**Kick-off: floor-standing six-axis painting robot**

Our dealers equip mid-sized paint shops. They need a spray-painting robot arm that they can install and repair themselves. We plan 200 a year. It is a middle-priced machine: cost matters, but so does a dealer's callout.

**Work**
- Reach from the swing axis to the wrist: at least 1,450 mm. Swing: at least 150° each way.
- Payload 10 kg, its centre up to 100 mm in front of the tool flange and 50 mm off the flange's axis.
- Joint speeds, from the foot outward: 140, 140, 160, 360, 360 and 500°/s.
- The gun must return to a taught point within 0.5 mm.

**What it connects to**
- Tool flange to ISO 9409-1-50-4-M6.
- The gun takes one paint line and three air lines, each 4 mm outside, and an earth wire. No line near the gun may drip on the work or drag across it.
- The booth floor has four M16 anchors on a 680 × 220 mm rectangle. Whatever stands on the floor must stay within 900 × 700 mm.
- Everything that stands on the booth's floor: at most 350 kg.
- The controller stands outside the booth and is bought separately.

**Surroundings**
- Solvent vapour, Zone 1. The electrical equipment must be certifiable for it.
- Overspray settles everywhere. Customers want it off the outside without scraping paint.

**Faults and service**
- If the control fails at full speed, the three main joints must still be stopped at the ends of their travel. The dealer should then get the robot working again with parts that he can fit on site.
- A dealer must be able to change any motor with hand tools, with the robot still in the booth.

Layout, processes and suppliers are open.

The designer's answer:

## What the stretched arm asks of each joint

The worst case is the arm stretched out level with the payload at its limit. Link masses, drives included, are estimates until castings are weighed.

- **Shoulder:** 9.81 × (42×0.36 + 22×0.82 + 12×1.07 + 8×1.50 + 5×1.02 + 10×1.71) ≈ 787 Nm. The 5 kg is the paint valves on the forearm.
- **Elbow:** 9.81 × (22×0.10 + 12×0.35 + 8×0.78 + 5×0.30 + 10×0.99) ≈ 236 Nm.
- **Wrist:** axis 4, 9.81 × (10×0.26 + 8×0.10) ≈ 33 Nm; axis 5, 9.81 × (10×0.18 + 4×0.08) ≈ 21 Nm; axis 6, 9.81 × 10×0.05 ≈ 5 Nm.
- **Swing:** no weight to lift, but about 120 kg·m² to turn.

A kilogram at the elbow costs 7 Nm at the shoulder, so the outer links must be light.

## Choosing the layout

| Question | Chosen | Rejected, and why |
|---|---|---|
| Hoses at the gun | Hollow wrist, three rolls set 60° apart | A right-angled wrist puts its joint across the hose path, so the hoses go outside and can drip |
| Wrist reduction | At each joint, behind fast, light gears | Reduced at the motors, axis 5's 80 Nm peak puts 2.8 kN on a bevel tooth 6 mm wide; here it is 55 N |
| Explosive vapour | Ordinary motors in purged castings | Six flameproof housings, four of them at the elbow, add mass where it costs most |
| Holding the links | Forks, with a reducer in one cheek and a bearing in the other | From one side, the swing's 1,200 Nm peak tilts the reducer's own bearings |

The upper arm is 720 mm long. The wrist lies 697 mm along the forearm, on a line 175 mm above the elbow axis. With the shoulder 190 mm ahead of the swing axis, reach is 190 + 720 + √(697² + 175²) = 1,629 mm.

## Motors and reducers

| Axis | Needed, Nm | Rated / peak, Nm | Ratio | Motor rpm at full speed |
|---|---|---|---|---|
| 1 | acceleration | 490 / 1,200 | 124 | 2,890 |
| 2 | 787 | 950 / 1,800 | 141 | 3,290 |
| 3 | 236 | 320 / 600 | 121 | 3,230 |
| 4 | 33 | 50 / 120 | 62 | 3,730 |
| 5 | 21 | 40 / 80 | 62 | 3,800 |
| 6 | 5 | 20 / 40 | 62 | 5,320 |

Axis 1 reaches 140°/s (2.44 rad/s) in about 2.44 × 120 / 1,200 = 0.24 s, before the rotor's inertia. The main motors may run at 5,000 rpm and the wrist motors at 6,000. Wrist speeds include the turns that each joint feeds into the next, which the controller corrects.

The shoulder's 2.5 kW motor gives 8.0 Nm × 141 × 0.85 ≈ 960 Nm. Axes 1 to 3 use cycloidal reducers, and the wrist uses hollow strain wave reducers with their own crossed roller bearings.

## A dry path for paint through the wrist

Three motors behind the forearm drive three concentric tubes. Bevel pairs carry the motion round each 60° bend. Each bevel's teeth are thinned by 0.08 mm. A pair's play of 0.16 mm at 31 mm radius is 0.29°, and 0.006° after the 51:1 reducer.

Stainless liners of 18 mm bore and polished ducts keep the hoses away from the grease. The gun's lines share a sleeve about 10.5 mm across, which fills (10.5/18)² = 34% of the bore and can turn. The ducts bend at only 20 mm radius, so the bundle wears and is a spare part. The controller limits the sum of the three rolls to one turn each way.

## Stopping a runaway arm

- **Axis 1:** the moving arm holds ½ × 120 × 2.44² ≈ 360 J, or about 400 J with the rotor. A hard dog in the turret meets a soft Ø22 mm steel pin in the base. Struck 33 mm above its root, the pin yields at 22³/6 × 345 / 33 ≈ 19 kN. It bends, and is drawn out by its thread and replaced.
- **Axis 2:** a urethane buffer at each end, 40 mm high, has to take an estimated 350 J.
- **Axis 3:** a steel dog meets urethane pads, which take an estimated 125 J in 11 mm. The force rises to about 2 × 125 / 0.011 ≈ 23 kN, 13 mm above the dog's root. Its seat in the upper arm, Ø25 mm and 40 mm deep, then bears 23,000 / (25 × 40) + 6 × 23,000 × 33 / (25 × 40²) ≈ 137 MPa. As-cast A356 yields near 85 MPa, and heat-treated to T6 near 165, so the upper arm is heat-treated. So is the turret, where the axis 1 dog's seat bears up to about 85 MPa.

All meet half a degree past the working range.

## Pieces, materials and processes

At 200 a year, sand casting gives closed, cored links without costly dies. It asks for 1.5° of draft, 3 mm of stock on fitted faces and openings for the cores.

| Pieces | Material | Process |
|---|---|---|
| Turret, arm links, wrist bodies, domed covers | A356 aluminium | Sand-cast, machined, painted; turret and upper arm heat-treated before machining |
| Base | Ductile iron | Sand-cast, machined, painted |
| Pedestal | S235 steel | Plates cut, welded, top faced |
| Rear cable box | DC01 with S235 ends | Laser, folded, welded |
| Flat doors and plates | 5052 aluminium | Laser, painted |
| Hose rails, brackets, stop plate | S235 steel | Laser, brackets folded, painted |
| Motor adapters, wrist motor plate | 6061 aluminium | Turned or milled |
| Shafts, drive tubes, trunnions | C45 steel | Turned, or drawn tube faced; drive shafts and tubes ground |
| Gears | 42CrMo4 | Hobbed or milled, induction-hardened |
| Stop dogs; stop pin | 42CrMo4; S355 | Turned |
| Hose liners | 304 stainless | Tube, polished |
| Gaskets | FKM; foam at the box lid | Laser |
| Base film | PET | Laser, rolled |

The upper arm's waist is about 174 × 128 mm with 7 mm walls. With its rounded corners the section modulus is near 180 cm³, so 787 Nm gives 4 MPa. The rear buffer loads the arm far more: 2 × 350 / 0.017 ≈ 41 kN, 265 mm from the shoulder axis, is 10.9 kNm. Even if the waist took it all, that is about 61 MPa, against 165 for T6. The base is iron because the bending pin presses its seat at up to about 190 MPa, too much for A356 even when heat-treated.

Motors, reducers, bearings, seals, couplings, buffers, valves and gun are bought.

## Purge air, cables and hoses

Three 4 mm tubes take air to the far ends of the motor rooms. It returns through the castings to one exhaust with a 10 mbar relief valve. Flow and pressure switches there let the controller cut the power.

The harness has a free length of 900 mm between box and turret for the swing, looped on the floor of the base. It rises through a 43 mm bore on axis 1 and crosses axes 2 and 3 through 50 mm trunnions. The booth's hoses climb outside in a yellow sleeve, held at turret and upper arm, well away from the gun.

## Building it and opening it again

1. Fit the swing reducer to the turret, then base and motor.
2. Lower the upper arm into its fork and fit the shoulder drive. Mount the elbow the same way.
3. Build forearm and wrist on a bench, shim the bevels, and plug the forearm on to three jaw couplings.
4. Add box and harness, close the covers, and fit valves, gun and hoses.
5. Set the robot on its pedestal and apply the film.

The pedestal raises the foot 160 mm and is open on one side, so the axis 1 motor can leave from below. A door in the base reaches its plugs. The shoulder and elbow motors sit under round covers; the arm must be propped before either comes out. An adjustable prop must be supplied that fits wherever the arm has stopped and holds half as much again as the 787 Nm at the shoulder or 236 Nm at the elbow, since both rest on estimated masses. Where it bears has still to be worked out: from the floor it can carry an arm that leans out, but one near upright can tip either way and has to be tied as well. The wrist motors come out on their plate once the forearm is off.

## Checked against the brief

The model does not yet have the boot at the gun, the fabric covers or the arm's prop described in this text, and its stop seats have no steel inserts. It also still lists turret and upper arm as plain A356, without the T6.

| Target | Verdict |
|---|---|
| Reach 1,450 mm | Met: 1,629 mm |
| Swing 150° each way | Met: 170° |
| 10 kg payload | Torques suffice on estimated masses; to be tested. Whether the motors can shed their heat in closed rooms has still to be worked out |
| Joint speeds | Met within the motors' top speeds: at most 3,290 of 5,000 rpm on the main axes and 5,320 of 6,000 in the wrist |
| Return within 0.5 mm | To be tested |
| Tool flange | Met: Ø63 mm spigot, Ø31.5 mm recess, four M6 and a Ø6 mm pin hole on a 50 mm circle |
| No dripping or dragging lines | Dragging: met, the lines run inside the wrist. Dripping: partly missed, as the last 54 mm and the gun's fittings are open. An antistatic, solvent-proof boot, sealed to flange and gun, must enclose them; it has to come off for work on the fittings and for a regular look inside, as leaked paint could run back into the wrist. How it seals round the gun's brackets, needle cylinder and earth wire has still to be worked out |
| Anchors; 900 × 700 mm | Met: holes on 680 × 220 mm, floor plate 790 × 630 mm |
| 350 kg | Estimated at 300 kg; to be weighed |
| Zone 1 | To be certified. The 3.6 V cell that keeps the encoders' turn counts stays live when the power is cut, so it and its circuit must first be shown to be intrinsically safe, or be changed |
| Overspray off without scraping | Partly missed: film covers 310° of the base's upper band and 185° of its drum; the moving links have only paint. Antistatic fabric covers, changed when coated, must go over the links, the box, the pedestal and the bare parts of the base; they add a running cost and must leave the purge exhaust free. Their cut has still to be worked out, so that no fold is caught in the forks or the turning wrist |
| Stops after control failure | To be tested; castings may yield locally and must be inspected. A dealer cannot recast a seat on site, so turret and upper arm are heat-treated, and any seat that still yields in the test must get a steel insert |
| Motor change in the booth | Partly missed: without the arm's prop, the shoulder and elbow motors can't safely come out. The axis 1 route is tight and must be tried |
| Middle price | Not costed; castings, bought parts and hours must be priced before release |

Turret and upper arm are heat-treated to T6 for their stop seats; the other A356 is used as cast. The thick hubs of upper arm and elbow may hold shrinkage, so the first castings are X-rayed there.

design.py (build123d, millimetres) builds the pieces and their assembly, and ends with product, the parts list, where each made piece names the folder of its shop programs. Its other words: bodies: what moves as one, the first standing still; joins: how the copies of a body hold; joints: a tree, each at 0 in the pose drawn; couples: gears, screws, belts and cables; order: each copy with the way it comes from, and how far; show: about six seconds of the product at work; part_of: the larger machine; yearly: how many are made in a year; spec: the ratings, loads, sizes and flows of such a product; drives: what moves each axis; tools: tool points with their payload; harnesses: wires and cables with their ends, holds and runs, cut to length. Part 1 of 5:

FILE: design.py
"""Six-axis painting robot with a hollow triple-roll wrist, on its pedestal."""

import math
from bisect import bisect
from functools import cache
from itertools import accumulate
from typing import NamedTuple

from build123d import *


class Holes(NamedTuple):
    """Like holes in a face; the plane's z points out of it. kind: drill, counterbore, tap or ream. sink: a counterbore's diameter and depth."""
    plane: Plane
    spots: list
    d: float
    depth: float
    kind: str = "drill"
    through: bool = True
    sink: tuple = (0, 0)


class Seat(NamedTuple):
    """A round machined face or bore. core: the diameter that is open already. lead: the chamfer at the mouth of a fit."""
    plane: Plane
    d: float
    depth: float = 0
    core: float = 0
    lead: float = 0


class Flat(NamedTuple):
    """A machined face within an outline."""
    plane: Plane
    corners: list


class Slot(NamedTuple):
    """A milled slot that lies along the plane's x."""
    plane: Plane
    length: float
    width: float
    depth: float


class Panel(NamedTuple):
    """A flat of a sheet piece. holes, taps: (d, spots). flaps: (from, to, panel), folded up square along an edge that has the flat on its right."""
    corners: list
    holes: list = ()
    taps: list = ()
    windows: list = ()
    flaps: list = ()


class Cycloid(NamedTuple):
    """Catalogue sizes of a cycloidal reducer, from its output face toward its input."""
    flange_d: float
    body_d: float
    length: float
    flange_from: float
    flange_to: float
    case_pcd: float
    case_screw: int
    carrier_d: float
    carrier_pcd: float
    carrier_screw: int
    carrier_sink: float


class Wave(NamedTuple):
    """Catalogue sizes of a hollow strain wave reducer, from the face that its case lies on toward its output."""
    case_d: float
    case_length: float
    case_pcd: float
    length: float
    output_d: float
    output_pcd: float
    screw: int
    recess_d: float
    input_d: float
    bore: float


class Bevel(NamedTuple):
    teeth: int
    face: float


class Screws(NamedTuple):
    """A set of socket screws, and where the head of each bears."""
    size: int
    length: int
    places: list
    standard: str = "ISO4762"


def circle_of(pcd, count, start=0.0):
    return arc_of(pcd / 2, [start + 360 * k / count for k in range(count)])


def arc_of(radius, angles):
    return [(radius * math.cos(math.radians(a)), radius * math.sin(math.radians(a))) for a in angles]


def grid_of(xs, ys):
    return [(x, y) for x in xs for y in ys]


def oblong(x0, x1, y0, y1, r=0):
    return [(x0, y0, r), (x1, y0, r), (x1, y1, r), (x0, y1, r)]


def washer(bore, d):
    return Panel(oblong(-d / 2, d / 2, -d / 2, d / 2, d / 2), [(bore, [(0, 0)])])


def above(z, x=0, y=0):
    return Plane((x, y, z), (1, 0, 0), (0, 0, 1))


def below(z, x=0, y=0):
    return Plane((x, y, z), (1, 0, 0), (0, 0, -1))


def near(half, x=0, z=0):
    """The face at y = -half; its coordinates are x and z."""
    return Plane((x, -half, z), (1, 0, 0), (0, -1, 0))


def far(half, x=0, z=0):
    """The face at y = half; its coordinates are x and -z."""
    return Plane((x, half, z), (1, 0, 0), (0, 1, 0))


def front(x, z=0):
    return Plane((x, 0, z), (0, 1, 0), (1, 0, 0))


def rear(x, z=0):
    return Plane((x, 0, z), (0, -1, 0), (-1, 0, 0))


def radial(radius, angle, z):
    (x, y), = arc_of(1, [angle])
    return Plane((radius * x, radius * y, z), (0, 0, 1), (x, y, 0))


def flipped(spots):
    """The same spots or corners, as seen from the other side."""
    return [(p[0], -p[1], *p[2:]) for p in spots]


def tapped(plane, spots, size, depth, through=False):
    return Holes(plane, spots, size, depth, "tap", through)


def clear(plane, spots, size, depth, sunk=0):
    return Holes(plane, spots, CLEARANCE[size], depth, sink=(COUNTERBORE[size], sunk))


def reamed(plane, spots, d, depth, through=False):
    return Holes(plane, spots, d, depth, "ream", through)


def dowel_seats(plane, spots, depth, through=False):
    """A reamed hole for the first of two dowels, and for the second a slot that points at it and takes up the error in their distance."""
    first, second = map(plane.from_local_coords, spots)
    return [reamed(plane, spots[:1], DOWEL_D, depth, through), Slot(Plane(second, first - second, plane.z_dir), DOWEL_SLOT, DOWEL_D, depth + 0.5 * through)]


def set_screw_holes(shaft_d, z, size, angles=(0,)):
    """For set screws that are as long as they are thick, and bear on a shaft."""
    return [tapped(radial(shaft_d / 2 + size, angle, z), [(0, 0)], size, size + 0.5, True) for angle in angles]


# Screws: ISO 4762 heads and keys, ISO 273 holes
PITCH = {3: 0.5, 4: 0.7, 5: 0.8, 6: 1, 8: 1.25, 10: 1.5, 16: 2}
HEAD = {3: 5.5, 4: 7, 5: 8.5, 6: 10, 8: 13, 10: 16, 16: 24}
KEY_SIZE = {3: 2.5, 4: 3, 5: 4, 6: 5, 8: 6, 10: 8, 16: 14}
CLEARANCE = {3: 3.4, 4: 4.5, 5: 5.5, 6: 6.6, 8: 9, 10: 11, 16: 18}
COUNTERBORE = {3: 6.5, 4: 8, 5: 10, 6: 11, 8: 15, 10: 18, 16: 30}

# Shop allowances
STOCK, DRAFT = 3, 1.5
SLIP, WIDE_SLIP, PRESS = 0.04, 0.15, 0.015  # off a pilot; off a large or self-aligning one; on a pressed shaft and off a bearing's seat
LIGHT_PRESS = 0.01  # on the shaft of a small bearing
BOND = 0.02  # the gap for retaining compound, off a shaft or on a seat
LEAD = 0.5
DOWEL_D, DOWEL_SLOT = 6, 7  # of the forearm's joints

# Sealing. Bare machined joints take liquid gasket, pins retaining compound, and every screw and plug a thread locker that also seals it
GASKET, SQUEEZED = 1, 0.8
FOAM, FOAM_SQUEEZED = 5, 3.4

# Axes
FOOT_Z = 160
SHOULDER_X, SHOULDER_Z = 190, 520
ARM_LENGTH = 720
FOREARM_RISE, FOREARM_LENGTH = 175, 697
WRIST_SLANT, WRIST_LENGTH, FLANGE_Z = 60, 90, 84
LEAN, DIP = 3.5, 16
ROLL_4, ROLL_5, ROLL_6 = -63, 90, 120

# Reducers and motors
SWING = Cycloid(250, 220, 68, 32, 56, 235, 8, 180, 140, 10, 16)
SHOULDER = Cycloid(189, 160, 80, 30, 52, 175, 8, 130, 100, 10, 18)
ELBOW = Cycloid(159, 135, 65, 30, 48, 147, 6, 110, 84, 8, 10)
LARGE_WAVE = Wave(110, 16, 102, 34, 85, 77, 4, 68, 35, 29)
SMALL_WAVE = Wave(90, 14, 84, 29, 70, 62, 3, 52, 25, 21)
WAVE_RECESS, WAVE_STUB, WAVE_THREAD, OUTPUT_HOLES = 4, 6, 10, 16
CASE_SCREWS, CARRIER_SCREWS = 12, 9
PILOT = 3
BIG_MOTOR_SQUARE, BIG_MOTOR_PILOT, BIG_MOTOR_FLANGE, BIG_MOTOR_SHAFT, BIG_MOTOR_KEY = 130, 110, 12, 19, 6
BIG_MOTOR_SPOTS = circle_of(145, 4, 45)
BIG_MOTOR_LENGTH = {1: 195, 2: 215, 3: 149}
SMALL_MOTOR_SQUARE, SMALL_MOTOR_PILOT, SMALL_MOTOR_FLANGE, SMALL_SHAFT, SMALL_SHAFT_LENGTH, SMALL_KEY = 60, 50, 7, 14, 30, 5
SMALL_MOTOR_SPOTS = circle_of(70, 4, 45)
SMALL_MOTOR_LENGTH = {4: 130, 5: 130, 6: 105}
MOTOR_SEAL = (BIG_MOTOR_SHAFT, 35, 6)

# The forks of axes 2 and 3 are built alike: reducer in the far cheek, hollow trunnion in the near one
FORK_GAP, CHEEK_WALL = 10, 17
TRUNNION_D, TRUNNION_BORE, SUPPORT_D, SUPPORT_WIDTH = 80, 50, 100, 10  # bearing 6816
SUPPORT_FLOAT = 0.5  # the reducer alone locates the link sideways
TRUNNION_SPOTS = circle_of(66, 6)
TRUNNION_SEAL, TRUNNION_SEAL_IN = (TRUNNION_D, 95, 5), SUPPORT_WIDTH + 5.5  # it holds the purge air
SPACER_LENGTH = 40

# Stops. Axis 2 meets a buffer head on, and the dog of axis 3 a urethane pad, which takes 125 J in 11 mm, before the tail cover can reach the upper arm.
SWING_RANGE, SHOULDER_BACK, SHOULDER_FORWARD, ELBOW_UP, ELBOW_DOWN, OVERRUN = 170, 85, 132, 90, 80, 0.5
BUFFER_D, BUFFER_HEIGHT, BUFFER_STUD = 60, 40, 12  # the rear one is harder: it takes 350 J in 17 mm, before the upper arm can reach the turret
BUFFER_WELL_R, BUFFER_FLOOR = 42, 24  # it has room to bulge, in a bowl that hangs between the cheeks
FRONT_BUFFER_D, FRONT_BUFFER_HEIGHT = 63, 40  # it takes 350 J in 19 mm, before the elbow can reach the floor
STRIKER, STRIKER_D = front(104, 195), 72  # the pad on the upper arm that meets it, from axis 2
REAR_STRIKER = Plane(rear(-120, 265).location * Rot(-4, 0, 0))  # the arm's own back meets the rear buffer
REAR_STRIKER_WALL = [(0, -100), (20, -40, 40), (20, 40, 40), (0, 100)]  # it is thickened inside: depth, along the arm
DOG_SHANK_D, DOG_SHANK, DOG_WIDTH, DOG_THICK, DOG_HEIGHT, DOG_BOSS_D = 25, 40, 36, 15, 20, 50
SWING_DOG_R, SWING_DOG_D, SWING_DOG_BOSS_D, SWING_BLADE, SWING_BLADE_HEIGHT = 168, 40, 62, oblong(-15, 15, -11, 11, 2), 14
SWING_STOP_R, SWING_STOP_Z, SWING_STOP_ANGLE = 177, 215, 215  # the pin comes out upward past the turret's side
PIN_D, PIN_HEIGHT, PIN_SHANK_D, PIN_WELL_D, PIN_WELL_DEPTH = 22, 39, 30, 44, 15
CAP_D, CAP_HEIGHT, CAP_GRIP = 36, 20, 0.2

# Mastering. Axis 1 is turned until its dog touches a gauge pin in the base. On axes 2 and 3 the pin goes through the far cheek into the link,
# with the upper arm upright and the forearm 60 degrees up from square. On the wrist a two-pin gauge bridges each seam
GAUGE_D, WRIST_GAUGE_D, WRIST_GAUGE_ANGLE = 8, 3, 165


def puller_thread(z):
    return [tapped(above(z), [(0, 0)], 8, 12)]


# Base, from the middle of its foot
FOOT_HALF, FOOT_CORNER, FOOT_THICK = 205, 70, 19
FOOT_SPOTS = grid_of((-175, 175), (-147, 147)) + grid_of((-147, 147), (-175, 175))
DRUM_R, BAND_R, BAND_FROM, BAND_TO, BASE_WALL = 185, 198, 158, 215, 7
NECK_R, NECK_FROM, BASE_TOP = 129, 238, 252
DECK_Z, GEAR_ROOM_Z, GEAR_ROOM_R = 204, 218, 106
SWING_MODULE, SWING_PINION_TEETH, SWING_WHEEL_TEETH = 2, 20, 76
SWING_MOTOR_X = SWING_MODULE * (SWING_PINION_TEETH + SWING_WHEEL_TEETH) / 2
CABLE_TUBE_D, CABLE_TRACK_D, CABLE_TUBE_BORE = 55, 52, 47
PAD_X, PAD_Z = -188, 105
PAD_OUTLINE, PAD_WINDOW = oblong(-70, 70, -78, 78, 10), oblong(-42, 42, -55, 55, 15)
PAD_SPOTS = grid_of((-57, 57), (-62, 62))
PAD_THICK, DOOR_FRAME = 22, 24
DOOR_ANGLE, DOOR_Z = 60, 88  # a hand reaches the plugs of the axis 1 motor through it
DOOR = Plane(Rot(0, 0, DOOR_ANGLE) * front(DRUM_R + 3, DOOR_Z).location)
DOOR_OUTLINE, DOOR_WINDOW, DOOR_SPOTS = oblong(-80, 80, -56, 56, 10), oblong(-64, 64, -41, 41, 14), grid_of((-70, 0, 70), (-48.5, 48.5))
BOTTOM_R, BOTTOM_SUNK = 194, 7  # a flat cover closes the base from below. It is sunk with its screws, so the arm stands on its own foot
BOTTOM_SPOTS = circle_of(2 * BOTTOM_R - 16, 16, 22.5)
FOOT_DOWELS, FOOT_DOWEL_D, FOOT_DOWEL_LENGTH = [(188, 105), (-188, -105)], 12, 24
FOOT_DATUM, FOOT_DATUM_OUTLINE = near(FOOT_HALF + 2), oblong(-18, 18, 0, 15)
SWING_STOP = Plane(Rot(0, 0, SWING_STOP_ANGLE) * Pos(SWING_STOP_R, 0, SWING_STOP_Z))
SWING_GAUGE = above(233, 0, SWING_DOG_R)
LIMIT_SPOTS = arc_of(188, [263 + 5.5 * k for k in range(5)])  # for the dogs of a zone switch
SWING_GREASE_PORTS = [tapped(Plane(radial(NECK_R, angle, 243).location * Rot(0, 30, 0)).offset(4), [(0, 0)], 8, 35, True) for angle in (60, 120)]  # fill and outlet
GREASE_PAD = oblong(-14, 7, -8, 8, 2)  # cast square to each port, for the drill to start on
BASE_CUTS = [
    Flat(below(0), oblong(-FOOT_HALF - 6, FOOT_HALF + 6, -FOOT_HALF - 6, FOOT_HALF + 6, FOOT_CORNER)),
    Seat(below(0), 2 * BOTTOM_R + 2, BOTTOM_SUNK, 2 * (DRUM_R - BASE_WALL)),
    tapped(below(BOTTOM_SUNK), BOTTOM_SPOTS, 5, 10),
    reamed(below(0), flipped(FOOT_DOWELS), FOOT_DOWEL_D, FOOT_DOWEL_LENGTH / 2 + 1),
    Flat(FOOT_DATUM, oblong(-24, 24, -6, 20)),
    Seat(below(DECK_Z, SWING_MOTOR_X), BIG_MOTOR_PILOT, 7, lead=LEAD),
    Seat(below(DECK_Z + 7, SWING_MOTOR_X), 50, 28),
    Flat(below(DECK_Z, SWING_MOTOR_X), oblong(-68, 68, -68, 68, 22)),
    clear(below(DECK_Z - STOCK), circle_of(SWING.case_pcd, CASE_SCREWS, 15), 8, BASE_TOP - DECK_Z + STOCK, 19),
    tapped(below(DECK_Z, SWING_MOTOR_X), BIG_MOTOR_SPOTS, 8, 19),
    Seat(above(BASE_TOP), 2 * NECK_R + 2, core=2 * GEAR_ROOM_R - 4),
    Seat(above(BASE_TOP), SWING.body_d, 12.5, 2 * GEAR_ROOM_R - 4, LEAD),
    Seat(above(GEAR_ROOM_Z), 70),
    Seat(above(GEAR_ROOM_Z), CABLE_TUBE_D, GEAR_ROOM_Z - DECK_Z + STOCK + 1, lead=LEAD),
    Seat(SWING_STOP.offset(PIN_WELL_DEPTH), PIN_WELL_D, PIN_WELL_DEPTH),
    Seat(SWING_STOP, PIN_SHANK_D, DOG_SHANK, lead=LEAD),
    reamed(SWING_GAUGE, [(0, 0)], GAUGE_D, 14),
    tapped(above(BAND_TO + 4), LIMIT_SPOTS, 5, 9),
    clear(above(FOOT_THICK), FOOT_SPOTS, 16, FOOT_THICK, 1),
    Flat(rear(PAD_X, PAD_Z), oblong(-74, 74, -82, 120)),
    tapped(rear(PAD_X, PAD_Z), PAD_SPOTS, 8, 15),
    Flat(DOOR, oblong(-84, 84, -58, 58)),
    tapped(DOOR, DOOR_SPOTS, 5, 10),
    *SWING_GREASE_PORTS,
]

# Turret, from the same origin
TURRET_BOTTOM, TURRET_ROOF, TURRET_REAR, TURRET_HALF, TURRET_WALL = 256, 410, -140, 155, 8
CARRIER_Z = BASE_TOP + SWING.flange_to
TURRET_FLOOR = CARRIER_Z + 20
HUB_R, HUB_HALF = 190, 62
CHEEK_IN = HUB_HALF + FORK_GAP
SHOULDER_R, SHOULDER_WELL_R = 150, 133
EYE_Z, NEAR_CHEEK_OUT, FAR_CHEEK_OUT = 478, 135, 112
TURRET_SIDE = [(TURRET_REAR, TURRET_BOTTOM, 16), (188, TURRET_BOTTOM, 16), (262, TURRET_ROOF, 16), (TURRET_REAR, TURRET_ROOF, 16)]
TURRET_ROOM = [(-129, 267, 8), (179, 267, 8), (242, 399, 8), (-129, 399, 8)]
NEAR_CHEEK = [(-148, 392, 14), (190, 392, 14), (190, 600, 14), (72, 648, 16), (-78, EYE_Z, 20), (-148, EYE_Z, 14)]
FAR_CHEEK = [(-120, 300, 14), (190, 392, 14), (262, 640, 14), (92, 738, 30), (-158, EYE_Z, 10), (-202, EYE_Z, 12), (-202, 380, 30)]
NEAR_RECESS = [(-96, 420, 8), (58, 420, 8), (28, 500, 100), (36, 570, 8)]
FAR_RECESS = [(-186, 420, 8), (58, 420, 8), (28, 500, 100), (40, 595, 100), (135, 688, 8), (95, 712, 12)]
EYE_SPOTS = [(-122, -103), (-177, 91)]
SIDE_PLATE = [(-98, 268, 8), (142, 268, 8), (142, 352, 8), (90, 400, 8), (-98, 400, 8)]
SIDE_WINDOW = [(-78, 288, 14), (122, 288, 14), (122, 343, 14), (82, 380, 14), (-78, 380, 14)]
SIDE_SPOTS = [(-88, 278), (-27, 278), (52, 278), (132, 278), (132, 347), (85, 390), (-27, 390), (-88, 390)]
SHOULDER_COVER_SPOTS = circle_of(2 * SHOULDER_R - 16, 8, 22.5)
HOOD_Z, HOOD_DEPTH = 338, 64
HOOD_OUTLINE, HOOD_WINDOW = oblong(-68, 68, -68, 68, 14), oblong(-44, 44, -18, 40, 14)
HOOD_SPOTS, HOOD_PAD = grid_of((-55, 55), (-55, 55)), rear(TURRET_REAR - 4, HOOD_Z)
HOOD_GRIP = 30
HOOD_CUTS = [Flat(below(0), oblong(-72, 72, -72, 72)), clear(above(HOOD_DEPTH), HOOD_SPOTS, 6, HOOD_DEPTH, HOOD_DEPTH - HOOD_GRIP)]
RAIL_SPOTS = [(-50, 0), (-14, 0)]
TURRET_RAIL = Plane((-108, -TURRET_HALF, 448), (-1, 0, 0), (0, -1, 0))
TURRET_POSTS, FLOOR_POST = [side(CHEEK_IN + TURRET_WALL, 78, 344) for side in (near, far)], (-12, -68)
REAR_SEAT = Plane(Pos(SHOULDER_X, 0, SHOULDER_Z) * Rot(0, -SHOULDER_BACK - OVERRUN, 0) * REAR_STRIKER.offset(BUFFER_HEIGHT).location * Rot(180, 0, 0))  # of the buffers
FRONT_SEAT = Plane(Pos(SHOULDER_X, 0, SHOULDER_Z) * Rot(0, SHOULDER_FORWARD + OVERRUN, 0) * STRIKER.offset(FRONT_BUFFER_HEIGHT).location * Rot(180, 0, 0))
CHIN_HALF, CHIN_FROM = 40, 168  # the front seat lies on a chin, and a beam behind it joins the cheeks
CHIN = [(CHIN_FROM, TURRET_BOTTOM), (257, TURRET_BOTTOM), *(tuple(FRONT_SEAT.from_local_coords((0, along)))[::2] for along in (-FRONT_BUFFER_D / 2, 50))]
TURRET_DOG = Plane(Rot(0, 0, SWING_STOP_ANGLE - 180) * below(TURRET_BOTTOM, SWING_DOG_R).location)
LEDGE_Z, LEDGE_THICK, POINTER_SPOTS = 278, 13, [(-181 + 9.5 * k, -81 - 10 * k) for k in range(4)]  # a ledge beside the hood carries the pointer of axis 1
LEDGE_EDGE = [(-189, -CHEEK_IN, 3), (-189, -94, 20), (-161, -123, 20)]
SHOULDER_GAUGE = (-40, 165)  # from axis 2
DATUM_FROM, DATUM_RISE, DATUM_PADS = TURRET_BOTTOM + 4, 3, [(-90, -54, 267), (146, 186, 277)]  # for the mastering fixture: from, to, top
SIDE_RECESS, SIDE_RECESS_DEPTH = [(150, 286, 6), (186, 286, 6), (222, 360, 6), (150, 350, 6)], 7
FAR_LUG, NEAR_LUG = oblong(74, 108, 716, 742, 7), oblong(42, 74, 622, 652, 7)


def ledge_outline(x):
    return [(x, LEDGE_EDGE[0][1]), *LEDGE_EDGE, (x, LEDGE_EDGE[-1][1])]


def cheek_cuts(half, rim, rim_r, well_r, x, z, gear, cover_spots):
    """What is machined on the two cheeks of a fork round a link 2 x half wide."""
    floor = half + FORK_GAP + CHEEK_WALL
    cuts = []
    for side in (near, far):
        cuts += [Seat(side(rim, x, z), 2 * rim_r + 8, core=2 * well_r - 4), tapped(side(rim, x, z), cover_spots, 5, 10)]
    return cuts + [
        Seat(near(floor, x, z), SUPPORT_D + 20, core=86),
        Seat(near(floor, x, z), TRUNNION_SEAL[1] - 4, CHEEK_WALL + 1, 86),
        Seat(near(floor, x, z), TRUNNION_SEAL[1], TRUNNION_SEAL_IN, 86),
        Seat(near(floor, x, z), SUPPORT_D + WIDE_SLIP, SUPPORT_WIDTH, SUPPORT_D - 5, LEAD),  # the bearing is bonded where the reducer's axis puts it
        Seat(far(floor, x, z), gear.flange_d + 6, core=gear.body_d - 8),
        Seat(far(floor, x, z), gear.body_d, CHEEK_WALL + 1, gear.body_d - 8, LEAD),
        tapped(far(floor, x, z), circle_of(gear.case_pcd, CASE_SCREWS), gear.case_screw, CHEEK_WALL, True),
    ]


def hub_cuts(half, gear):
    """What is machined on a link that lies in a fork."""
    return [
        Seat(near(half), TRUNNION_D + 24, core=TRUNNION_BORE - 2),
        Seat(near(half), TRUNNION_D, PILOT, TRUNNION_BORE - 2, LEAD),
        tapped(near(half - PILOT), TRUNNION_SPOTS, 6, 16, True),
        Seat(far(half), gear.body_d + 8),
        Seat(far(half), gear.carrier_d, PILOT, lead=LEAD),
        tapped(far(half - PILOT), circle_of(gear.carrier_pcd, CARRIER_SCREWS), gear.carrier_screw, 2 * gear.carrier_screw + 1, True),
    ]


TURRET_CUTS = [
    Seat(below(CARRIER_Z - PILOT), SWING.body_d + 8, core=60),
    Seat(below(CARRIER_Z - PILOT), SWING.carrier_d, PILOT, 60, LEAD),
    Seat(below(CARRIER_Z), 72, 8, 60, LEAD),  # lip seal 52 x 72 x 8
    tapped(below(CARRIER_Z), circle_of(SWING.carrier_pcd, CARRIER_SCREWS), 10, TURRET_FLOOR - CARRIER_Z, True),
    Flat(near(TURRET_HALF), [(-150, TURRET_BOTTOM), *(corner for x0, x1, top in DATUM_PADS for corner in ((x0, TURRET_BOTTOM), (x0, top), (x1, top), (x1, TURRET_BOTTOM))), (262, TURRET_BOTTOM), (262, EYE_Z), (-150, EYE_Z)]),
    *(Flat(near(TURRET_HALF + DATUM_RISE), oblong(x0 - 2, x1 + 2, TURRET_BOTTOM, top + 2)) for x0, x1, top in DATUM_PADS),
    Flat(far(TURRET_HALF), flipped(oblong(TURRET_REAR, 262, TURRET_BOTTOM, TURRET_ROOF))),
    tapped(near(TURRET_HALF), SIDE_SPOTS, 5, 10, True),
    tapped(far(TURRET_HALF), flipped(SIDE_SPOTS), 5, 10, True),
    *cheek_cuts(HUB_HALF, TURRET_HALF, SHOULDER_R, SHOULDER_WELL_R, SHOULDER_X, SHOULDER_Z, SHOULDER, SHOULDER_COVER_SPOTS),
    tapped(TURRET_RAIL, RAIL_SPOTS, 6, 12),
    *(tapped(plane, [(0, 0)], 6, 10) for plane in TURRET_POSTS),
    Flat(HOOD_PAD, oblong(-70, 70, -70, 70)),
    tapped(HOOD_PAD, HOOD_SPOTS, 6, 11),
    tapped(above(EYE_Z), EYE_SPOTS, 10, 20),
    *(tapped(plane, [(0, 0)], 10, BUFFER_STUD + 3) for plane in (REAR_SEAT, FRONT_SEAT)),
    Seat(TURRET_DOG, SWING_DOG_D, DOG_SHANK, lead=LEAD),
    tapped(above(LEDGE_Z), POINTER_SPOTS, 6, LEDGE_THICK, True),
    reamed(far(FAR_CHEEK_OUT, SHOULDER_X, SHOULDER_Z), flipped([SHOULDER_GAUGE]), GAUGE_D, FAR_CHEEK_OUT - CHEEK_IN, True),
    tapped(below(CARRIER_Z), flipped([FLOOR_POST]), 6, TURRET_FLOOR - CARRIER_Z, True),
]

# Upper arm, from axis 2. Rows: along it, rear edge, front edge, half width, fullness
ARM_ROWS = [(100, -140, 118, 55, 6), (190, -130, 94, 55, 6), (260, -120, 74, 57, 6), (340, -116, 62, 60, 6), (410, -117, 57, 64, 6),
            (470, -121, 55, 88, 6), (525, -126, 56, 105, 7), (590, -128, 64, 108, 7), (660, -120, 88, 108, 7), (715, -104, 100, 108, 7)]
ARM_WALL = 7
DISC_R, DISC_HALF = 140, 52
HEAD_R, HEAD_WELL_R, HEAD_HALF = 120, 103, 112
FORK_FLOOR, FORK_RAMP_X = ARM_LENGTH - 157, -70  # behind this the floor falls away, for the keel of the tail cover
ELBOW_COVER_SPOTS = circle_of(2 * HEAD_R - 16, 8, 22.5)
STOP_ARC_R, STOP_STEP, STOP_PLATE_THICK = 178, 9, 6
STOP_SPOTS = arc_of(STOP_ARC_R, [76.5 + STOP_STEP * k for k in range(7)])
STOP_FIXINGS = arc_of(STOP_ARC_R - 6, (65, 142))
ARM_RAIL = near(104, -24, 477)
HATCH = far(64, -28, 330)
HATCH_OUTLINE, HATCH_WINDOW = oblong(-56, 56, -68, 68, 16), oblong(-38, 38, -50, 50, 16)
HATCH_SPOTS = grid_of((-46, 46), (-57, 57))
ARM_POST = far(-36, -28, 330)
ARM_DOG_R, ARM_DOG_Y = DISC_R + 6, 36
ARM_DOG = Plane((0, ARM_DOG_Y, ARM_LENGTH - ARM_DOG_R), (0, 1, 0), (0, 0, 1))
ELBOW_STOP_R = 131
CHEEK_GAUGE, DISC_GAUGE = flipped(arc_of(ELBOW_STOP_R, (215, 155)))
GAUGE_SPOT, GAUGE_SPOT_D, GAUGE_SUNK = far(HEAD_HALF, CHEEK_GAUGE[0], ARM_LENGTH - CHEEK_GAUGE[1]), 14, 21  # a spot face in the cheek's rounded edge
ARM_CUTS = [
    Seat(near(HUB_HALF), 2 * HUB_R + 16, core=304),
    *hub_cuts(HUB_HALF, SHOULDER),
    tapped(near(HUB_HALF), STOP_FIXINGS, 6, 12),
    *cheek_cuts(DISC_HALF, HEAD_HALF, HEAD_R, HEAD_WELL_R, 0, ARM_LENGTH, ELBOW, ELBOW_COVER_SPOTS),
    Flat(ARM_RAIL, oblong(-68, 4, -18, 18)),
    tapped(ARM_RAIL, RAIL_SPOTS, 6, 12),
    Flat(HATCH, oblong(-60, 60, -72, 72, 16)),
    tapped(HATCH, HATCH_SPOTS, 4, 10),
    tapped(ARM_POST, [(0, 0)], 6, 10),
    reamed(ARM_DOG, [(0, 0)], DOG_SHANK_D, DOG_SHANK + 1),
    reamed(far(HUB_HALF), flipped([SHOULDER_GAUGE]), GAUGE_D, 14),
    Seat(GAUGE_SPOT, GAUGE_SPOT_D, GAUGE_SUNK),
    reamed(GAUGE_SPOT.offset(-GAUGE_SUNK), [(0, 0)], GAUGE_D, HEAD_HALF - GAUGE_SUNK - DISC_HALF - FORK_GAP, True),
]

# Elbow housing and its tail cover, from axis 3, x along the forearm
CASE_REAR, CASE_FRONT, CASE_HALF, CASE_TOP, CASE_BOTTOM = -15, 125, 88, 282, 77
NECK_REAR, NECK_TOP = -130, 160
ELBOW_NECK = [(NECK_REAR - STOCK, 0, 8), (100, 0, 8), (100, NECK_TOP, 8), (NECK_REAR - STOCK, NECK_TOP, 8)]
NECK_OUTLINE, NECK_WINDOW = oblong(-48, 48, 96, 157, 6), oblong(-40, 40, 106, 150, 8)
TAIL_WINDOW = oblong(-81, 81, 168, 258, 6)
TAIL_SPOTS = grid_of((-73, 73), (153, 275))
TAIL_END = -245
TAIL_SIDE = [(TAIL_END, 167, 12), (0, NECK_TOP + 2, 12), (0, 268, 12), (-62, 267, 60), (TAIL_END, 238, 12)]
TAIL_ROOM = [(TAIL_END + 7, 174, 6), (0, NECK_TOP + 9, 6), (0, 260, 6), (-62, 260, 50), (TAIL_END + 7, 232, 6)]
KEEL_SIDE = [(-244, 180, 8), (-177, 128, 60), (NECK_REAR + 2, 74, 8), (NECK_REAR + 2, 180, 8)]
KEEL_ROOM = [(-236, 184, 4), (-172, 134, 60), (NECK_REAR - 8, 100, 4), (NECK_REAR - 8, 184, 4)]
ROOT_OUTLINE = oblong(-CASE_HALF, CASE_HALF, -98, 98, 14)
ROOT_SPOTS, ROOT_DOWELS = grid_of((-73, 73), (-84, 84)), [(-56, 87), (56, 87)]
ELBOW_STOP_SPOTS = arc_of(ELBOW_STOP_R, [118 + STOP_STEP * k for k in range(11)])
REBATE_R, REBATE_Y = ARM_DOG_R - DOG_HEIGHT - 4, ARM_DOG_Y - DOG_WIDTH / 2 - 8  # the dog of axis 3 runs in it
STOP_PAD_ARC, STOP_PAD_THICK, STOP_PAD_Y = 15, 20, ARM_DOG_Y - 2  # two pads lie side by side at each of its ends
REBATE_UP, REBATE_DOWN = (angle + OVERRUN + STOP_PAD_ARC for angle in (ELBOW_UP, ELBOW_DOWN))
ROOT_THREAD, ROOT_BOSS = 21, oblong(CASE_FRONT - 31, CASE_FRONT + STOCK, 79, 118, 7)  # for the two lower screws of the forearm
GUIDE_DOWEL, DOWEL_SUNK = 35, 8  # the dowels guide the forearm for 5 mm before the couplings meet
NECK_BEAD = [(NECK_REAR, 62, 1), (NECK_REAR + 8, 80, 20), (NECK_REAR + 8, NECK_TOP - 4, 3), (NECK_REAR, NECK_TOP - 4, 3)]
BRACKET_SPOTS = [(35, 203), (35, 254)]
ELBOW_POST = near(-30, -110, 102)  # just inside the neck window
ELBOW_CUTS = [
    *hub_cuts(DISC_HALF, ELBOW),
    tapped(near(DISC_HALF + STOCK), ELBOW_STOP_SPOTS, 8, 10),
    reamed(far(DISC_HALF + STOCK), [DISC_GAUGE], GAUGE_D, 14),
    tapped(far(DISC_HALF + STOCK, ELBOW_POST.origin.X, ELBOW_POST.origin.Z), [(0, 0)], 6, DISC_HALF + STOCK - ELBOW_POST.origin.Y, True),
    Flat(near(CASE_HALF), oblong(CASE_REAR - 5, CASE_FRONT + 5, CASE_BOTTOM - 4, CASE_TOP + 4)),
    tapped(near(CASE_HALF), BRACKET_SPOTS, 6, 9, True),
    Flat(front(CASE_FRONT), oblong(-93, 93, CASE_BOTTOM - 6, CASE_TOP + 4)),
    tapped(front(CASE_FRONT, FOREARM_RISE), ROOT_SPOTS, 8, ROOT_THREAD),
    *dowel_seats(front(CASE_FRONT, FOREARM_RISE), ROOT_DOWELS, DOWEL_SUNK + 1),
    Flat(rear(NECK_REAR), oblong(-59, 59, 70, NECK_TOP + 2)),
    Flat(rear(CASE_REAR), [(-93, 128), (-57.5, 128), (-57.5, NECK_TOP + 1), (57.5, NECK_TOP + 1), (57.5, 128), (93, 128), (93, CASE_TOP + 4), (-93, CASE_TOP + 4)]),
    tapped(rear(CASE_REAR), TAIL_SPOTS, 5, 10),
]
TAIL_FLANGE = 8
TAIL_CUTS = [
    Flat(front(CASE_REAR - SQUEEZED), oblong(-90, 90, 142, CASE_TOP + 4)),
    Flat(front(NECK_REAR - SQUEEZED), oblong(-64, 64, 70, NECK_TOP + 1)),
    clear(front(CASE_REAR - SQUEEZED), TAIL_SPOTS, 5, TAIL_FLANGE + 2),
]

# Forearm, along its own axis z from axis 3, x downward. Rows: along it, top, underside, half width, fullness
PLATE_THICK = 12
FOREARM_FROM, FOREARM_TO, FOREARM_FLANGE, FOREARM_WALL = CASE_FRONT + PLATE_THICK, 366, 14, 6
FOREARM_ROWS = [(FOREARM_FROM + 2, -92, 95, 85, 2.4), (195, -88, 97, 85, 2.4), (240, -73, 97, 84, 2.4), (290, -62, 94, 83, 2.4), (335, -69, 89, 83, 2.2), (FOREARM_TO + STOCK, -83, 85, 84, 2)]
WRIST_MODULE, WRIST_PINION_TEETH, WRIST_WHEEL_TEETH = 1, 46, 56
SHAFT_R = WRIST_MODULE * (WRIST_PINION_TEETH + WRIST_WHEEL_TEETH) / 2
SHAFT_ANGLE = {4: 120, 5: 240, 6: 0}
SHAFT_SPOTS = arc_of(SHAFT_R, SHAFT_ANGLE.values())
NOSE_SPOTS = arc_of(71, [a + b for a in (60, 180, 300) for b in (-18, 18)])
NOSE_DOWELS = arc_of(71, (60, 300))
VALVE_PAD = Plane((-80, 0, 300), (0, 0, 1), (-1, 0, 0))
VALVE_SPOTS = grid_of((-40, 40), (-30, 30))
FLANGE_HOLES, FLANGE_DOWELS = ([(-w, y) for y, w in spots] for spots in (ROOT_SPOTS, ROOT_DOWELS))
# The hoses' way is lined from a port on top of the forearm to the flange, and sealed from shafts and gears
# The forearm's liner is bonded in its wall, and its bent leg in the port. The two in the wrist are pressed in with sealant
LINER_D, LINER_BORE, LINER_SEAT_D, LINER_BEND, LINER_RISE = 20, 18, 20.1, 40, 70
HOSE_PORT = Plane((-92, 0, 215), (0, 0, 1), (-1, 0, 0))
PORT_D, PORT_BOSS_D, PORT_FLANGE, PORT_SOCKET, PORT_SPOTS, HOSE_WIPER = 26, 48, 6, 10, [(0, -18), (0, 18)], (11, 22, 4)
# Plug-in jaw couplings of size 14 join motors and shafts. A key reaches each shaft's clamp screw through a plugged hole
COUPLING_D, COUPLING_HUB, COUPLING_GAP, SPIDER_THICK, CLAMP_SCREW_OUT = 30, 11, 13, 10, 11.5
COUPLING_Z = CASE_FRONT + SMALL_SHAFT_LENGTH + COUPLING_GAP / 2
CLAMP_PORTS = [tapped(radial(r, SHAFT_ANGLE[axis], COUPLING_Z + (COUPLING_GAP + COUPLING_HUB) / 2), [(0, -CLAMP_SCREW_OUT)], 8, 10, True) for axis, r in ((4, 89), (5, 87), (6, 96))]
DRAINS = [tapped(radial(r, 0, z), [(0, 0)], 8, 11, True) for r, z in ((98, FOREARM_FROM + FOREARM_FLANGE / 2), (88, FOREARM_TO - 22))]  # sintered plugs vent the shafts' room at both ends
LINER_SEAL, SHAFT_SEAL, SHAFT_SEAL_IN = (LINER_D, 26, 4), (15, 25, 5), 14
FOREARM_CUTS = [
    Flat(below(FOREARM_FROM), oblong(-102, 102, -92, 92)),
    clear(below(FOREARM_FROM), FLANGE_HOLES, 8, FOREARM_FLANGE),
    *dowel_seats(below(FOREARM_FROM), flipped(FLANGE_DOWELS), FOREARM_FLANGE, True),
    Seat(above(FOREARM_TO), 176),
    *(Seat(above(FOREARM_TO, x, y), *sizes) for x, y in SHAFT_SPOTS for sizes in ((21, 18), (SHAFT_SEAL[1], SHAFT_SEAL_IN, 21), (28 + BOND, 7, 25, LEAD))),  # lip seals and bearings 6902
    Seat(above(FOREARM_TO), LINER_SEAT_D, 18, lead=LEAD),
    tapped(above(FOREARM_TO), NOSE_SPOTS, 6, 12),
    *dowel_seats(above(FOREARM_TO), NOSE_DOWELS, DOWEL_SUNK + 1),
    Flat(VALVE_PAD, oblong(-52, 52, -42, 42, 10)),
    tapped(VALVE_PAD, VALVE_SPOTS, 6, 10),
    Seat(HOSE_PORT, PORT_BOSS_D + 4, core=PORT_D - 2 * STOCK),
    Seat(HOSE_PORT, PORT_D, 24, PORT_D - 2 * STOCK, LEAD),
    tapped(HOSE_PORT, PORT_SPOTS, 4, 10),
    *CLAMP_PORTS,
    *DRAINS,
]

# Each wrist joint is a strain wave reducer with its own crossed roller bearing, so the gears ahead of it run fast and light
WAVES = {4: LARGE_WAVE, 5: LARGE_WAVE, 6: SMALL_WAVE}
WAVE_Z, WAVE_SUNK = {4: 610, 5: 32, 6: 40}, {4: 10, 5: 10, 6: 4}  # their seats, from axis 3 and from the two bends
WRIST_SEAL, SEAM = (LARGE_WAVE.case_d, 118, 4), 1.5


def wrist_gauge(face, radius, z):
    return reamed(Plane(face.location * radial(radius, WRIST_GAUGE_ANGLE, z).location), [(0, 0)], WRIST_GAUGE_D, 4)


def wave_seat(plane, axis, radius, core):
    """What is machined where a wrist reducer's case lies."""
    wave, face = WAVES[axis], plane.offset(WAVE_Z[axis])
    rim = face.offset(WAVE_SUNK[axis])
    return [Seat(rim, 2 * radius + 2, core=core), Seat(rim, wave.case_d, WAVE_SUNK[axis], core, LEAD),
            tapped(face, circle_of(wave.case_pcd, CASE_SCREWS), wave.screw, 3 * wave.screw - 1.5), wrist_gauge(face, radius, -5)]


# Gear case and slim tube of the forearm
GEAR_CASE_R, GEAR_CASE_FLOOR, GEAR_CASE_TO, TUBE_R, ROOT_R = 85, 425, 436, 42, 62
NOSE_TO = WAVE_Z[4] + WAVE_SUNK[4]
NOSE_PROFILE = [(0, FOREARM_TO - STOCK), (GEAR_CASE_R, FOREARM_TO - STOCK), (GEAR_CASE_R, GEAR_CASE_TO - 12, 20), (78, GEAR_CASE_TO, 3), (63, GEAR_CASE_TO, 4), (TUBE_R, 454, 16),
                (TUBE_R, 572, 28), (ROOT_R, 596, 12), (ROOT_R, NOSE_TO + STOCK), (0, NOSE_TO + STOCK)]
WHEEL_LENGTH, WHEEL_FACE, WHEEL_SCREW_Z, WHEEL_SOCKET, PINION_ROOM_R = 19, 10, 14, 8, 27
WHEEL_Z = {axis: GEAR_CASE_FLOOR - WHEEL_LENGTH * (axis - 3) for axis in (4, 5, 6)}
GREASE_PORTS = [tapped(radial(GEAR_CASE_R, 0, z + WHEEL_SCREW_Z), [(0, 0)], 8, 8, True) for z in WHEEL_Z.values()]  # with the shafts out, a key reaches the wheels' set screws through them
NIPPLE = radial(GEAR_CASE_R, 180, 385)
SEAM_LUG = [(0, -11), (16, -11), (6, 5, 2), (0, 5)]  # one on each side of the seam of axis 4
NOSE_CUTS = [
    Seat(below(FOREARM_TO), 2 * GEAR_CASE_R + 2, core=76),
    *(Seat(below(GEAR_CASE_FLOOR, x, y), *sizes) for x, y in SHAFT_SPOTS for sizes in ((21, 7.5), (24 + BOND, 6, 21))),  # bearings 6901
    Seat(below(GEAR_CASE_FLOOR), 49, 16, 42),
    Seat(below(GEAR_CASE_FLOOR), 52 - PRESS, 7, 49),  # bearing 6808
    reamed(below(FOREARM_TO), NOSE_DOWELS, DOWEL_D, 21),
    *GREASE_PORTS,
    tapped(NIPPLE, [(0, 0)], 8, 10),
    Holes(NIPPLE, [(0, 0)], 6, 45),
    clear(above(GEAR_CASE_TO), NOSE_SPOTS, 6, GEAR_CASE_TO - FOREARM_TO),
    *wave_seat(Plane.XY, 4, ROOT_R, 66),
]

# Wrist bodies, each from the point where its two axes meet, z along the axis that carries it
SLANT = Plane.XY.rotated((0, WRIST_SLANT, 0))
ROOT_IN, ROOT_OUT, MIDDLE_R, MIDDLE_OUT = FOREARM_LENGTH - NOSE_TO, WAVE_Z[5] + WAVE_SUNK[5], 49, WAVE_Z[6] + WAVE_SUNK[6]
MIDDLE_IN = WRIST_LENGTH - ROOT_OUT
ROOT_ROOM_D, MIDDLE_ROOM_D, KNUCKLE_THROAT = 66, 60, 3
DUCT_R, DUCT_BEND, DUCT_END, DUCT_SOCKET, DUCT_WEB = 16, 20, 13, 5, oblong(-7, 7, -11, 11, 4)  # a bent duct is cast between the bevels, from one liner to the next, and polished
BODY_ANGLES = [way * angle for angle in (22.5, 45, 112.5, 157.5) for way in (1, -1)]
BODY_SPOTS = arc_of(LARGE_WAVE.output_pcd / 2, BODY_ANGLES)
ROOT_GRIP, MIDDLE_GRIP = 32, 9


def knuckle_cuts(axis, seam, radius, room_d, grip):
    """A wrist body's socket for the reducer that carries it, and its seat for the next. Eight screws draw it on to the output: four go in through that seat."""
    wave, mouth = WAVES[axis], below(SEAM - seam)
    case = seam + WAVE_SUNK[axis]
    skirt, face, top = case - wave.case_length - wave.screw - 1.5, case - wave.length, radius + 8
    inward = (radius + KNUCKLE_THROAT) * (1 / math.cos(math.radians(WRIST_SLANT / 2)) - 1)
    return [
        Seat(mouth, 2 * ROOT_R + 2, core=room_d - 6),
        Seat(mouth, WRIST_SEAL[1], WRIST_SEAL[2], room_d - 6, LEAD),
        Seat(mouth, wave.case_d + 2, seam - SEAM - skirt, room_d - 6),
        Seat(below(-skirt), wave.output_d, skirt - face, room_d - 6, LEAD),
        Seat(below(-face), room_d, face - DUCT_END),
        Seat(below(-DUCT_END), LINER_SEAT_D, DUCT_SOCKET + 1),
        Seat(below(-DUCT_END), LINER_SEAL[1], LINER_SEAL[2], LINER_D, 0.3),
        *wave_seat(SLANT, axis + 1, radius, room_d - 6),
        Seat(SLANT.offset(WAVE_Z[axis + 1]), room_d, WAVE_Z[axis + 1] - DUCT_END),
        Seat(SLANT.offset(DUCT_END), LINER_D - 3 * PRESS, DUCT_SOCKET, lead=0.3),
        Holes(above(top), BODY_SPOTS, COUNTERBORE[wave.screw], top + face - grip, "counterbore", False),
        clear(below(-face), BODY_SPOTS, wave.screw, grip),
        wrist_gauge(Plane.XY, ROOT_R, 3.5 - skirt),
        *(tapped(side(radius, *arc_of(inward, [-WRIST_SLANT / 2])[0]), [(0, 0)], 8, radius - room_d / 2 + 4, True) for side in (near, far)),  # to fill and drain the grease
    ]


ROOT_CUTS = knuckle_cuts(4, ROOT_IN, ROOT_R, ROOT_ROOM_D, ROOT_GRIP)
MOUTH_RELIEFS = [Seat(above(30, x, y), 16, 27) for x, y in arc_of(42, BODY_ANGLES[4:])]  # without them the outer four counterbores end in a feather edge
MIDDLE_CUTS = MOUTH_RELIEFS + knuckle_cuts(5, MIDDLE_IN, MIDDLE_R, MIDDLE_ROOM_D, MIDDLE_GRIP)

# Round covers: rim radius, height, edge radius, crown
COVER_FLANGE, COVER_WALL = 7, 5
SHOULDER_COVER, SHOULDER_MOTOR_COVER = (SHOULDER_R, 50, 22, 6), (SHOULDER_R, 230, 40, 4)
ELBOW_COVER, ELBOW_MOTOR_COVER = (HEAD_R, 56, 30, 14), (HEAD_R, 180, 34, 2)
COVER_SPOTS = {SHOULDER_R: SHOULDER_COVER_SPOTS, HEAD_R: ELBOW_COVER_SPOTS, BOTTOM_R: BOTTOM_SPOTS}

# Pedestal. Its far side is open down to the floor, and the bottom cover and the motor of axis 1 come out there with the arm in place
PEDESTAL_HALF, PEDESTAL_PLATE, TOP_PLATE, PEDESTAL_WALL, WALL_HALF = 265, 15, 22, 8, 258
PLATE_EDGE = 1  # the chamfer that takes the burr off the two plates
ANCHOR_SPOTS = grid_of((-340, 340), (-110, 110))
PIT_HALF, GATE_HALF = 230, 100
FLOOR_HALF_OUTLINE = [(395, -315, 10), (395, 315, 10), (GATE_HALF, 315, 10), (GATE_HALF, PIT_HALF, 10), (PIT_HALF, PIT_HALF, 30), (PIT_HALF, -PIT_HALF, 30)]
FLOOR_PLATE = Panel(FLOOR_HALF_OUTLINE + [(-x, y, r) for x, y, r in FLOOR_HALF_OUTLINE[::-1]])
FLOOR_PLATE_HOLES = [clear(above(PEDESTAL_PLATE), ANCHOR_SPOTS, 16, PEDESTAL_PLATE)]
WALL_IN, WALL_HEIGHT = WALL_HALF - PEDESTAL_WALL, FOOT_Z - PEDESTAL_PLATE - TOP_PLATE
PEDESTAL_SIDE = Panel(oblong(-WALL_HALF, WALL_IN, 0, WALL_HEIGHT))
PEDESTAL_GUSSET = Panel([(BOTTOM_R + 6, 0), (WALL_IN, 0), (WALL_IN, WALL_HEIGHT), (GATE_HALF, WALL_HEIGHT), (GATE_HALF, WALL_HEIGHT - 15), (BOTTOM_R + 6, 25, 20)])
PEDESTAL_TOP = Panel(oblong(-PEDESTAL_HALF, PEDESTAL_HALF, -PEDESTAL_HALF, PEDESTAL_HALF, 16), [(2 * BOTTOM_R + 8, [(0, 0)])])
PEDESTAL_CUTS = [
    Flat(above(TOP_PLATE), oblong(-PEDESTAL_HALF - 2, PEDESTAL_HALF + 2, -PEDESTAL_HALF - 2, PEDESTAL_HALF + 2)),
    tapped(above(TOP_PLATE), FOOT_SPOTS, 16, TOP_PLATE, True),
    reamed(above(TOP_PLATE), FOOT_DOWELS, FOOT_DOWEL_D, FOOT_DOWEL_LENGTH / 2),
]

FILM, WRAP_FROM = 0.5, -155
DRUM_WRAP, BAND_WRAP = (DRUM_R, 32, BAND_FROM - 12, 185), (BAND_R, BAND_FROM + 2, BAND_TO - 3, 310)

# Rear box, from the middle of its underside. It holds the purge air, so its ends are welded all round
SHEET, THICK_SHEET, BRACKET_SHEET, END_PLATE = 2, 3, 4, 5
FOLD = 2 * SHEET
BOX_LENGTH, BOX_WIDTH, BOX_HEIGHT, BOX_LIP, BOX_Y, BOX_Z = 220, 344, 223, 16, 52, 22
BOX_X = PAD_X - SQUEEZED - END_PLATE - BOX_LENGTH / 2
FLOOR_X, FLOOR_Y, SIDE_HEIGHT = BOX_LENGTH / 2, BOX_WIDTH / 2 - FOLD, BOX_HEIGHT - 2 * FOLD
BLIND_NUT_HOLE, BLIND_NUT_SHANK, BLIND_NUT_THREAD, END_SCREW_IN = 5.4, 1.4, 7, 13
LID_SPOTS = grid_of((-88, 5, 65), (211,))
SIDE_CASE_X, SIDE_CASE_Z, SIDE_CASE_LENGTH, SIDE_CASE_HEIGHT, SIDE_CASE_DEPTH = 37, 99, 150, 198, 32
SIDE_CASE_SPOTS = grid_of((SIDE_CASE_X - 45, SIDE_CASE_X + 45), (END_SCREW_IN, SIDE_CASE_HEIGHT - END_SCREW_IN))
EXHAUST_X, EXHAUST_Z, EXHAUST_SPOTS, EXHAUST_LEAD = 28, 130, [(-20, 0), (20, 0)], (-20, -60, SIDE_CASE_DEPTH / 2)

BOARD_LENGTH, BOARD_WIDTH, BOARD_THICK, BOARD_X, BOARD_Y, STANDOFF = 150, 90, 1.6, 0, 100, 8
BOARD_SPOTS = grid_of((-70, 0, 70), (-40, 40))
ENCODER_HEADERS, SIGNAL_HEADER = {axis: (24 * axis - 84, -26) for axis in range(1, 7)}, (-54, 26)
CELL_HOLDER, CELL_HOLDER_PEGS = (35, 22), [(-23.2, 6), (23.2, -6)]
SIGNAL_NETS = ["+5V", "GND", *(f"SD{axis}{pole}" for axis in ENCODER_HEADERS for pole in "AB"), "SCREEN", "SCREEN"]
BOX_POST = (70, -28)
POWER_SOCKET, SIGNAL_SOCKET, PURGE_INLET, EARTH_STUD = (-70, 70), (70, 110), (-130, 27), (-130, 120)
BOX_DOOR = (-45, 152)
POWER_SPOTS, FLANGE_SPOTS = grid_of((-51.5, 51.5), (-16, 16)), grid_of((-14, 14), (-14, 14))  # heavy-duty housing size 16B; square flanges 35


def encoder_nets(axis):
    return ["+5V", "GND", "VBAT", "GND", f"SD{axis}A", f"SD{axis}B", "SCREEN"]


def moved(spots, x, y):
    return [(p[0] + x, p[1] + y, *p[2:]) for p in spots]


def box_side(way, holes=()):
    """A side of the box, with the flange that the lid's gasket lies on. way: 1 if its flat runs along +x."""
    laid = [(d, [(FLOOR_X + way * x, z - FOLD) for x, z in spots]) for d, spots in [*holes, (BLIND_NUT_HOLE, LID_SPOTS)]]
    return Panel(oblong(0, BOX_LENGTH, 0, SIDE_HEIGHT), laid, flaps=[((0, SIDE_HEIGHT), (BOX_LENGTH, SIDE_HEIGHT), Panel(oblong(0, BOX_LENGTH, 0, BOX_LIP)))])


BOX_BODY = Panel(oblong(-FLOOR_X, FLOOR_X, -FLOOR_Y, FLOOR_Y), [(4.2, moved(BOARD_SPOTS, BOARD_X, BOARD_Y)), (CLEARANCE[6], [BOX_POST])], flaps=[
    ((-FLOOR_X, FLOOR_Y), (FLOOR_X, FLOOR_Y), box_side(1)),
    ((FLOOR_X, -FLOOR_Y), (-FLOOR_X, -FLOOR_Y), box_side(-1, [(CLEARANCE[4], SIDE_CASE_SPOTS + moved(EXHAUST_SPOTS, EXHAUST_X, EXHAUST_Z)), (22, [(EXHAUST_X, EXHAUST_Z)])]))])
BOX_END = oblong(-BOX_WIDTH / 2, BOX_WIDTH / 2, 0, BOX_HEIGHT, FOLD)
BOX_FRONT = Panel(BOX_END, [(CLEARANCE[8], moved(PAD_SPOTS, -BOX_Y, PAD_Z - BOX_Z))], windows=[moved(PAD_WINDOW, -BOX_Y, PAD_Z - BOX_Z)])
CONNECTOR_PLATE = Panel(BOX_END, [(24, [SIGNAL_SOCKET, PURGE_INLET])],
                        [(4, moved(POWER_SPOTS, *POWER_SOCKET) + moved(FLANGE_SPOTS, *SIGNAL_SOCKET) + moved(FLANGE_SPOTS, *PURGE_INLET)), (5, [EARTH_STUD, *moved(DOOR_SPOTS, *BOX_DOOR)])],
                        [moved(oblong(-43, 43, -17.5, 17.5, 2), *POWER_SOCKET), moved(DOOR_WINDOW, *BOX_DOOR)])
LID_X, LID_Y, LID_Z, SKIRT, DEEP_SKIRT, END_SKIRT = FLOOR_X + END_PLATE - 3, FLOOR_Y, BOX_HEIGHT + FOAM_SQUEEZED, 24, 84, 12
NEAR_SKIRT = [(0, 0), (2 * LID_X, 0), (2 * LID_X, SKIRT, 2), (71, SKIRT, 2), (71, DEEP_SKIRT, 2), (35, DEEP_SKIRT, 2), (35, 42, 7), (12, 42, 7), (12, DEEP_SKIRT, 2), (0, DEEP_SKIRT, 2)]
FAR_SKIRT = [(0, 0), (2 * LID_X, 0), (2 * LID_X, SKIRT, 2), (0, SKIRT, 2)]
BOX_LID = Panel(oblong(-LID_X - 2, LID_X + 2, -LID_Y - 2, LID_Y + 2, -2), flaps=[
    *(((-way * LID_X, way * (LID_Y + 2)), (way * LID_X, way * (LID_Y + 2)), Panel(skirt, [(CLEARANCE[4], [(LID_X + way * x, LID_Z - SHEET - z) for x, z in LID_SPOTS])]))
      for way, skirt in ((1, NEAR_SKIRT), (-1, FAR_SKIRT))),
    *(((way * (LID_X + 2), way * LID_Y), (way * (LID_X + 2), -way * LID_Y), Panel([(0, 0), (2 * LID_Y, 0), (2 * LID_Y, END_SKIRT, 2), (0, END_SKIRT, 2)])) for way in (1, -1))])
LID_GASKET = Panel(oblong(-FLOOR_X - END_PLATE + 1, FLOOR_X + END_PLATE - 1, -FLOOR_Y, FLOOR_Y, 3), windows=[oblong(4 - FLOOR_X, FLOOR_X - 4, 8 - FLOOR_Y, FLOOR_Y - 8, 3)])
TRAY_X, TRAY_Y, TRAY_WALL = SIDE_CASE_LENGTH / 2 - FOLD, SIDE_CASE_HEIGHT / 2 - FOLD, SIDE_CASE_DEPTH - 2 * FOLD
TRAY_LIP = Panel(oblong(0, 2 * TRAY_X - 4, 0, BOX_LIP), [(BLIND_NUT_HOLE, [(TRAY_X - 2 + x, END_SCREW_IN - FOLD) for x in (-45, 45)])])
TRAY_END = Panel(oblong(0, 2 * TRAY_X - 4, 0, TRAY_WALL), flaps=[((0, TRAY_WALL), (2 * TRAY_X - 4, TRAY_WALL), TRAY_LIP)])
GROMMET_HOLE, GROMMET_X = 9, EXHAUST_X + EXHAUST_LEAD[0]
TRAY_FLOOR = TRAY_END._replace(holes=[(GROMMET_HOLE, [(TRAY_X - 2 + GROMMET_X - SIDE_CASE_X, TRAY_WALL / 2)])], windows=[oblong(60, 120, 7, TRAY_WALL - 7, 4)])  # the purge air leaves here
SIDE_CASE = Panel(oblong(-TRAY_X, TRAY_X, -TRAY_Y, TRAY_Y, -2), flaps=[
    *(((way * TRAY_X, way * (TRAY_Y - 2)), (way * TRAY_X, way * (2 - TRAY_Y)), Panel(oblong(0, 2 * TRAY_Y - 4, 0, SIDE_CASE_DEPTH - FOLD))) for way in (1, -1)),
    *(((way * (2 - TRAY_X), way * TRAY_Y), (way * (TRAY_X - 2), way * TRAY_Y), wall) for way, wall in ((1, TRAY_FLOOR), (-1, TRAY_END)))])

# Plates, brackets and gaskets
TURRET_PLATE = Panel(SIDE_PLATE, [(CLEARANCE[5], SIDE_SPOTS)])
HATCH_PLATE = Panel(HATCH_OUTLINE, [(CLEARANCE[4], HATCH_SPOTS)])
DOOR_PLATE = Panel(DOOR_OUTLINE, [(CLEARANCE[5], DOOR_SPOTS)])
BOTTOM_COVER = Panel(oblong(-BOTTOM_R, BOTTOM_R, -BOTTOM_R, BOTTOM_R, BOTTOM_R), [(CLEARANCE[5], BOTTOM_SPOTS)])
POINTER_PLATE = Panel(ledge_outline(TURRET_REAR), [(CLEARANCE[6], POINTER_SPOTS)])
ZERO_PLATE = Panel([(112, -85, 2), (112, 35, 2), (78, 35, 28), (78, -85, 28)], [(CLEARANCE[4], [(94, -62), (94, -28)])])
STOP_CAP = washer(PIN_D - 2 * CAP_GRIP, CAP_D)
STOP_PAD = Panel([(DOG_THICK / 2, -REBATE_R - 1), (DOG_THICK / 2, -DISC_R - 1), *(arc_of(r + 1, [STOP_PAD_ARC - 90])[0] for r in (DISC_R, REBATE_R))])
STOP_PLATE_IN, STOP_PLATE_OUT, STOP_PLATE_MIDDLE, STOP_PLATE_HALF = 157, 189, 103.5, 43
STOP_PLATE = Panel([corner for r, way in ((STOP_PLATE_OUT, 1), (STOP_PLATE_IN, -1)) for corner in (
    *arc_of(r, [STOP_PLATE_MIDDLE - way * STOP_PLATE_HALF]), (*arc_of(r / math.cos(math.radians(STOP_PLATE_HALF)), [STOP_PLATE_MIDDLE])[0], r), *arc_of(r, [STOP_PLATE_MIDDLE + way * STOP_PLATE_HALF]))])
STOP_PLATE_HOLES = [clear(above(STOP_PLATE_THICK), STOP_FIXINGS, 6, STOP_PLATE_THICK, 3), tapped(above(STOP_PLATE_THICK), STOP_SPOTS, 10, STOP_PLATE_THICK, True)]
RAIL_THICK, SADDLE_SPOTS, SADDLE_HEIGHT = 6, [(16, 0), (-32, 0)], 11
HOSE_RAIL = Panel(oblong(-72, 42, -12, 12, 4), [(CLEARANCE[6], RAIL_SPOTS)], [(5, SADDLE_SPOTS)])
COUPLER_X, COUPLER_OUT, COUPLER_TOP, COUPLER_HEIGHT, COUPLER_SPOTS = 115, 35, 268, 52, [(-22, 0), (22, 0)]
SHELF_Z, SHELF_MIDDLE = COUPLER_TOP - BRACKET_SHEET, (COUPLER_X - 70, COUPLER_OUT - 2 * BRACKET_SHEET)
